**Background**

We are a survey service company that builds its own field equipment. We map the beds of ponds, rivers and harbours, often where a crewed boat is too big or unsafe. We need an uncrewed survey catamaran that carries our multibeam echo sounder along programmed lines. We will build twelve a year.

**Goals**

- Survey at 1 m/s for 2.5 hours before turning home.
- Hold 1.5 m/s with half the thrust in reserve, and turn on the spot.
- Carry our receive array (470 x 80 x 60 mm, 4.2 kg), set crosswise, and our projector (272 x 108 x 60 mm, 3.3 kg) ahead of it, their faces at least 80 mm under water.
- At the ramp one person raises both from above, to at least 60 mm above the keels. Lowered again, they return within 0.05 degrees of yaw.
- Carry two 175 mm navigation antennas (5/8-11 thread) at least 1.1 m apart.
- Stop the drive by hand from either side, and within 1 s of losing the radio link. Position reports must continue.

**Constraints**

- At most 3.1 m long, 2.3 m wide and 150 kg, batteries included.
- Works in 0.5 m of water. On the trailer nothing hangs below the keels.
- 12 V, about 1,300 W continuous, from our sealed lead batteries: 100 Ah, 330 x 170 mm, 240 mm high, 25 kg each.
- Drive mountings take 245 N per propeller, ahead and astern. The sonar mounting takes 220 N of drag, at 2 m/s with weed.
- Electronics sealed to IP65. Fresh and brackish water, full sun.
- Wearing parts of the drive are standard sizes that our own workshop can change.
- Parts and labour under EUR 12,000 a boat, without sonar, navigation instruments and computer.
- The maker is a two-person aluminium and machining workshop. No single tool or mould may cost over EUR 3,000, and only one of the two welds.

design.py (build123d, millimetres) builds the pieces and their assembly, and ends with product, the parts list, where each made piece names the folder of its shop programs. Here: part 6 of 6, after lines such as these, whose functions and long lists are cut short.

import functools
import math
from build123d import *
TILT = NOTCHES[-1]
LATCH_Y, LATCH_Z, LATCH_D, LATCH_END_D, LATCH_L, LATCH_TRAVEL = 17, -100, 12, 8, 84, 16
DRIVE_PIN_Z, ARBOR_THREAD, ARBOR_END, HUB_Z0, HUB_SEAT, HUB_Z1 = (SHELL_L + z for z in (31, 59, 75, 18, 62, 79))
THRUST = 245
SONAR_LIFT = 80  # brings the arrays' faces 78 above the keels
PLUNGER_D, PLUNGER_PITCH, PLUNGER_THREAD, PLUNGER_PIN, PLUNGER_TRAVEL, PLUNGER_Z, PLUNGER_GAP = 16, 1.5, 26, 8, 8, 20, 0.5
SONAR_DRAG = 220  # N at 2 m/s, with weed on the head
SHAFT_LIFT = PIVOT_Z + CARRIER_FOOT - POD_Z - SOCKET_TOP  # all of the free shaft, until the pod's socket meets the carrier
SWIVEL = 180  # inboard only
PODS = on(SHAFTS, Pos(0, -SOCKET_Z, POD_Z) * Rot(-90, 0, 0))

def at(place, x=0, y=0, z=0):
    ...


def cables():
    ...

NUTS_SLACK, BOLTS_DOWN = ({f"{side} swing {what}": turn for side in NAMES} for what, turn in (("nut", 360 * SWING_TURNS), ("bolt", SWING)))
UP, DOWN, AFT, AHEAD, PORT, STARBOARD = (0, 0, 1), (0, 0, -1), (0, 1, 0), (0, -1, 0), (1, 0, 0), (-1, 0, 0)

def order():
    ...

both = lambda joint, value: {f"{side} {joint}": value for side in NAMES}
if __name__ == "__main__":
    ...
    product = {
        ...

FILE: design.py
        # Rails and what hangs on them:
        #   battery, 12 V 116 A: two batteries in parallel, each through its 75 A terminal fuse, then the isolator and the battery monitor; 25 mm2 thin-wall white leads to contactor and bus bar
        #   battery monitor: volts and amperes to the autopilot, which warns by radio at 50% of the charge and turns home at 35% or 11.3 V;
        #     the controllers cut the motors at 10.5 V, so that radio and GNSS stay alive
        #   motors, 12 V 2 x 50 A: contactor, a 60 A breaker and a 60 A controller a side; 10 mm2 white leads to the sealed 70 A plugs, 10 mm2 red and black to lugs on the brush holders, braids to the brushes
        #     a controller switches off a propeller that has stood for 2 s, and tries again after neutral
        #   electronics, isolated 12 V 16 A: 20 A breaker and converter; computer, router, navigation unit, radio modem and safety board, each by a red and a black lead
        #   sonar, 60 W over Ethernet from the router: interface box by the red plug; receiver, projector and sound speed probe from the interface box
        #   5 V 1 A from the safety board: control receiver and autopilot, by their pulse leads; the board passes the pulses of one or the other to both controllers, and the mode switch's to the autopilot
        #   stop: the NC contacts of both stop stations, each on a two-core lead, and the board's relay lie in series with the contactor's coil (12 V 0.35 A);
        #     the relay drops, in either mode, 0.4 s after the hand link or the chosen pulses fail, and stays out until the mode switch has been at stop
        #   motion sensor and both GNSS antennas: fed and read by the navigation unit; rod antenna on the modem, stub antenna on the router
        "cables": cables(),
        "order": order(),
        "show": [
            {"move": both("propeller", 720), "seconds": 1.2, "steady": True},  # along a survey line
            {"move": {"starboard propeller": 1080, "port propeller": 360}, "seconds": 0.6, "steady": True},  # turning on the spot
            {"move": {"starboard shaft.turn": -SWIVEL, "port shaft.turn": SWIVEL}, "seconds": 0.7},  # swivelled to free weed, motors off
            {"move": both("shaft.turn", 0), "seconds": 0.6},
            {"move": both("tilt latch", LATCH_TRAVEL), "seconds": 0.3},
            {"move": both("tilt", TILT), "seconds": 0.9},  # tilted for the trailer
            {"move": {**both("tilt latch", 0), **NUTS_SLACK}, "seconds": 0.4},
            {"move": both("shaft.slide", SHAFT_LIFT), "seconds": 0.7},  # and drawn in
            {"move": {**BOLTS_DOWN, "sonar plunger": PLUNGER_TRAVEL}, "seconds": 0.3},
            {"move": {"sonar lift": SONAR_LIFT}, "seconds": 0.8},  # the sonar is drawn up between the hulls
            {"move": {"sonar plunger": 0}, "seconds": 0.2},
        ],
        "spec": {
            "grams": 130000,  # an estimate
            # The IP number is the case's; the battery boxes are vented and only splash-proof
            # Of 130 W lost in the case at full throttle, most goes through the plate into 0.5 m2 of fins (4.5 W/K under way), the rest through the walls (3 W/K): 17 K of rise
            "volts": 12, "watts": 1300, "ip": 65,
            "loads": [{"on": "Propeller-1", "newtons": THRUST, "way": list(AHEAD), "at": at(PODS[0], 0, 0, DRIVE_PIN_Z)},
                      {"on": "Propeller-2", "newtons": THRUST, "way": list(AFT), "at": at(PODS[1], 0, 0, DRIVE_PIN_Z)},
                      {"on": "Sonar receiver-1", "newtons": SONAR_DRAG, "way": list(AFT)}],
        },
    }
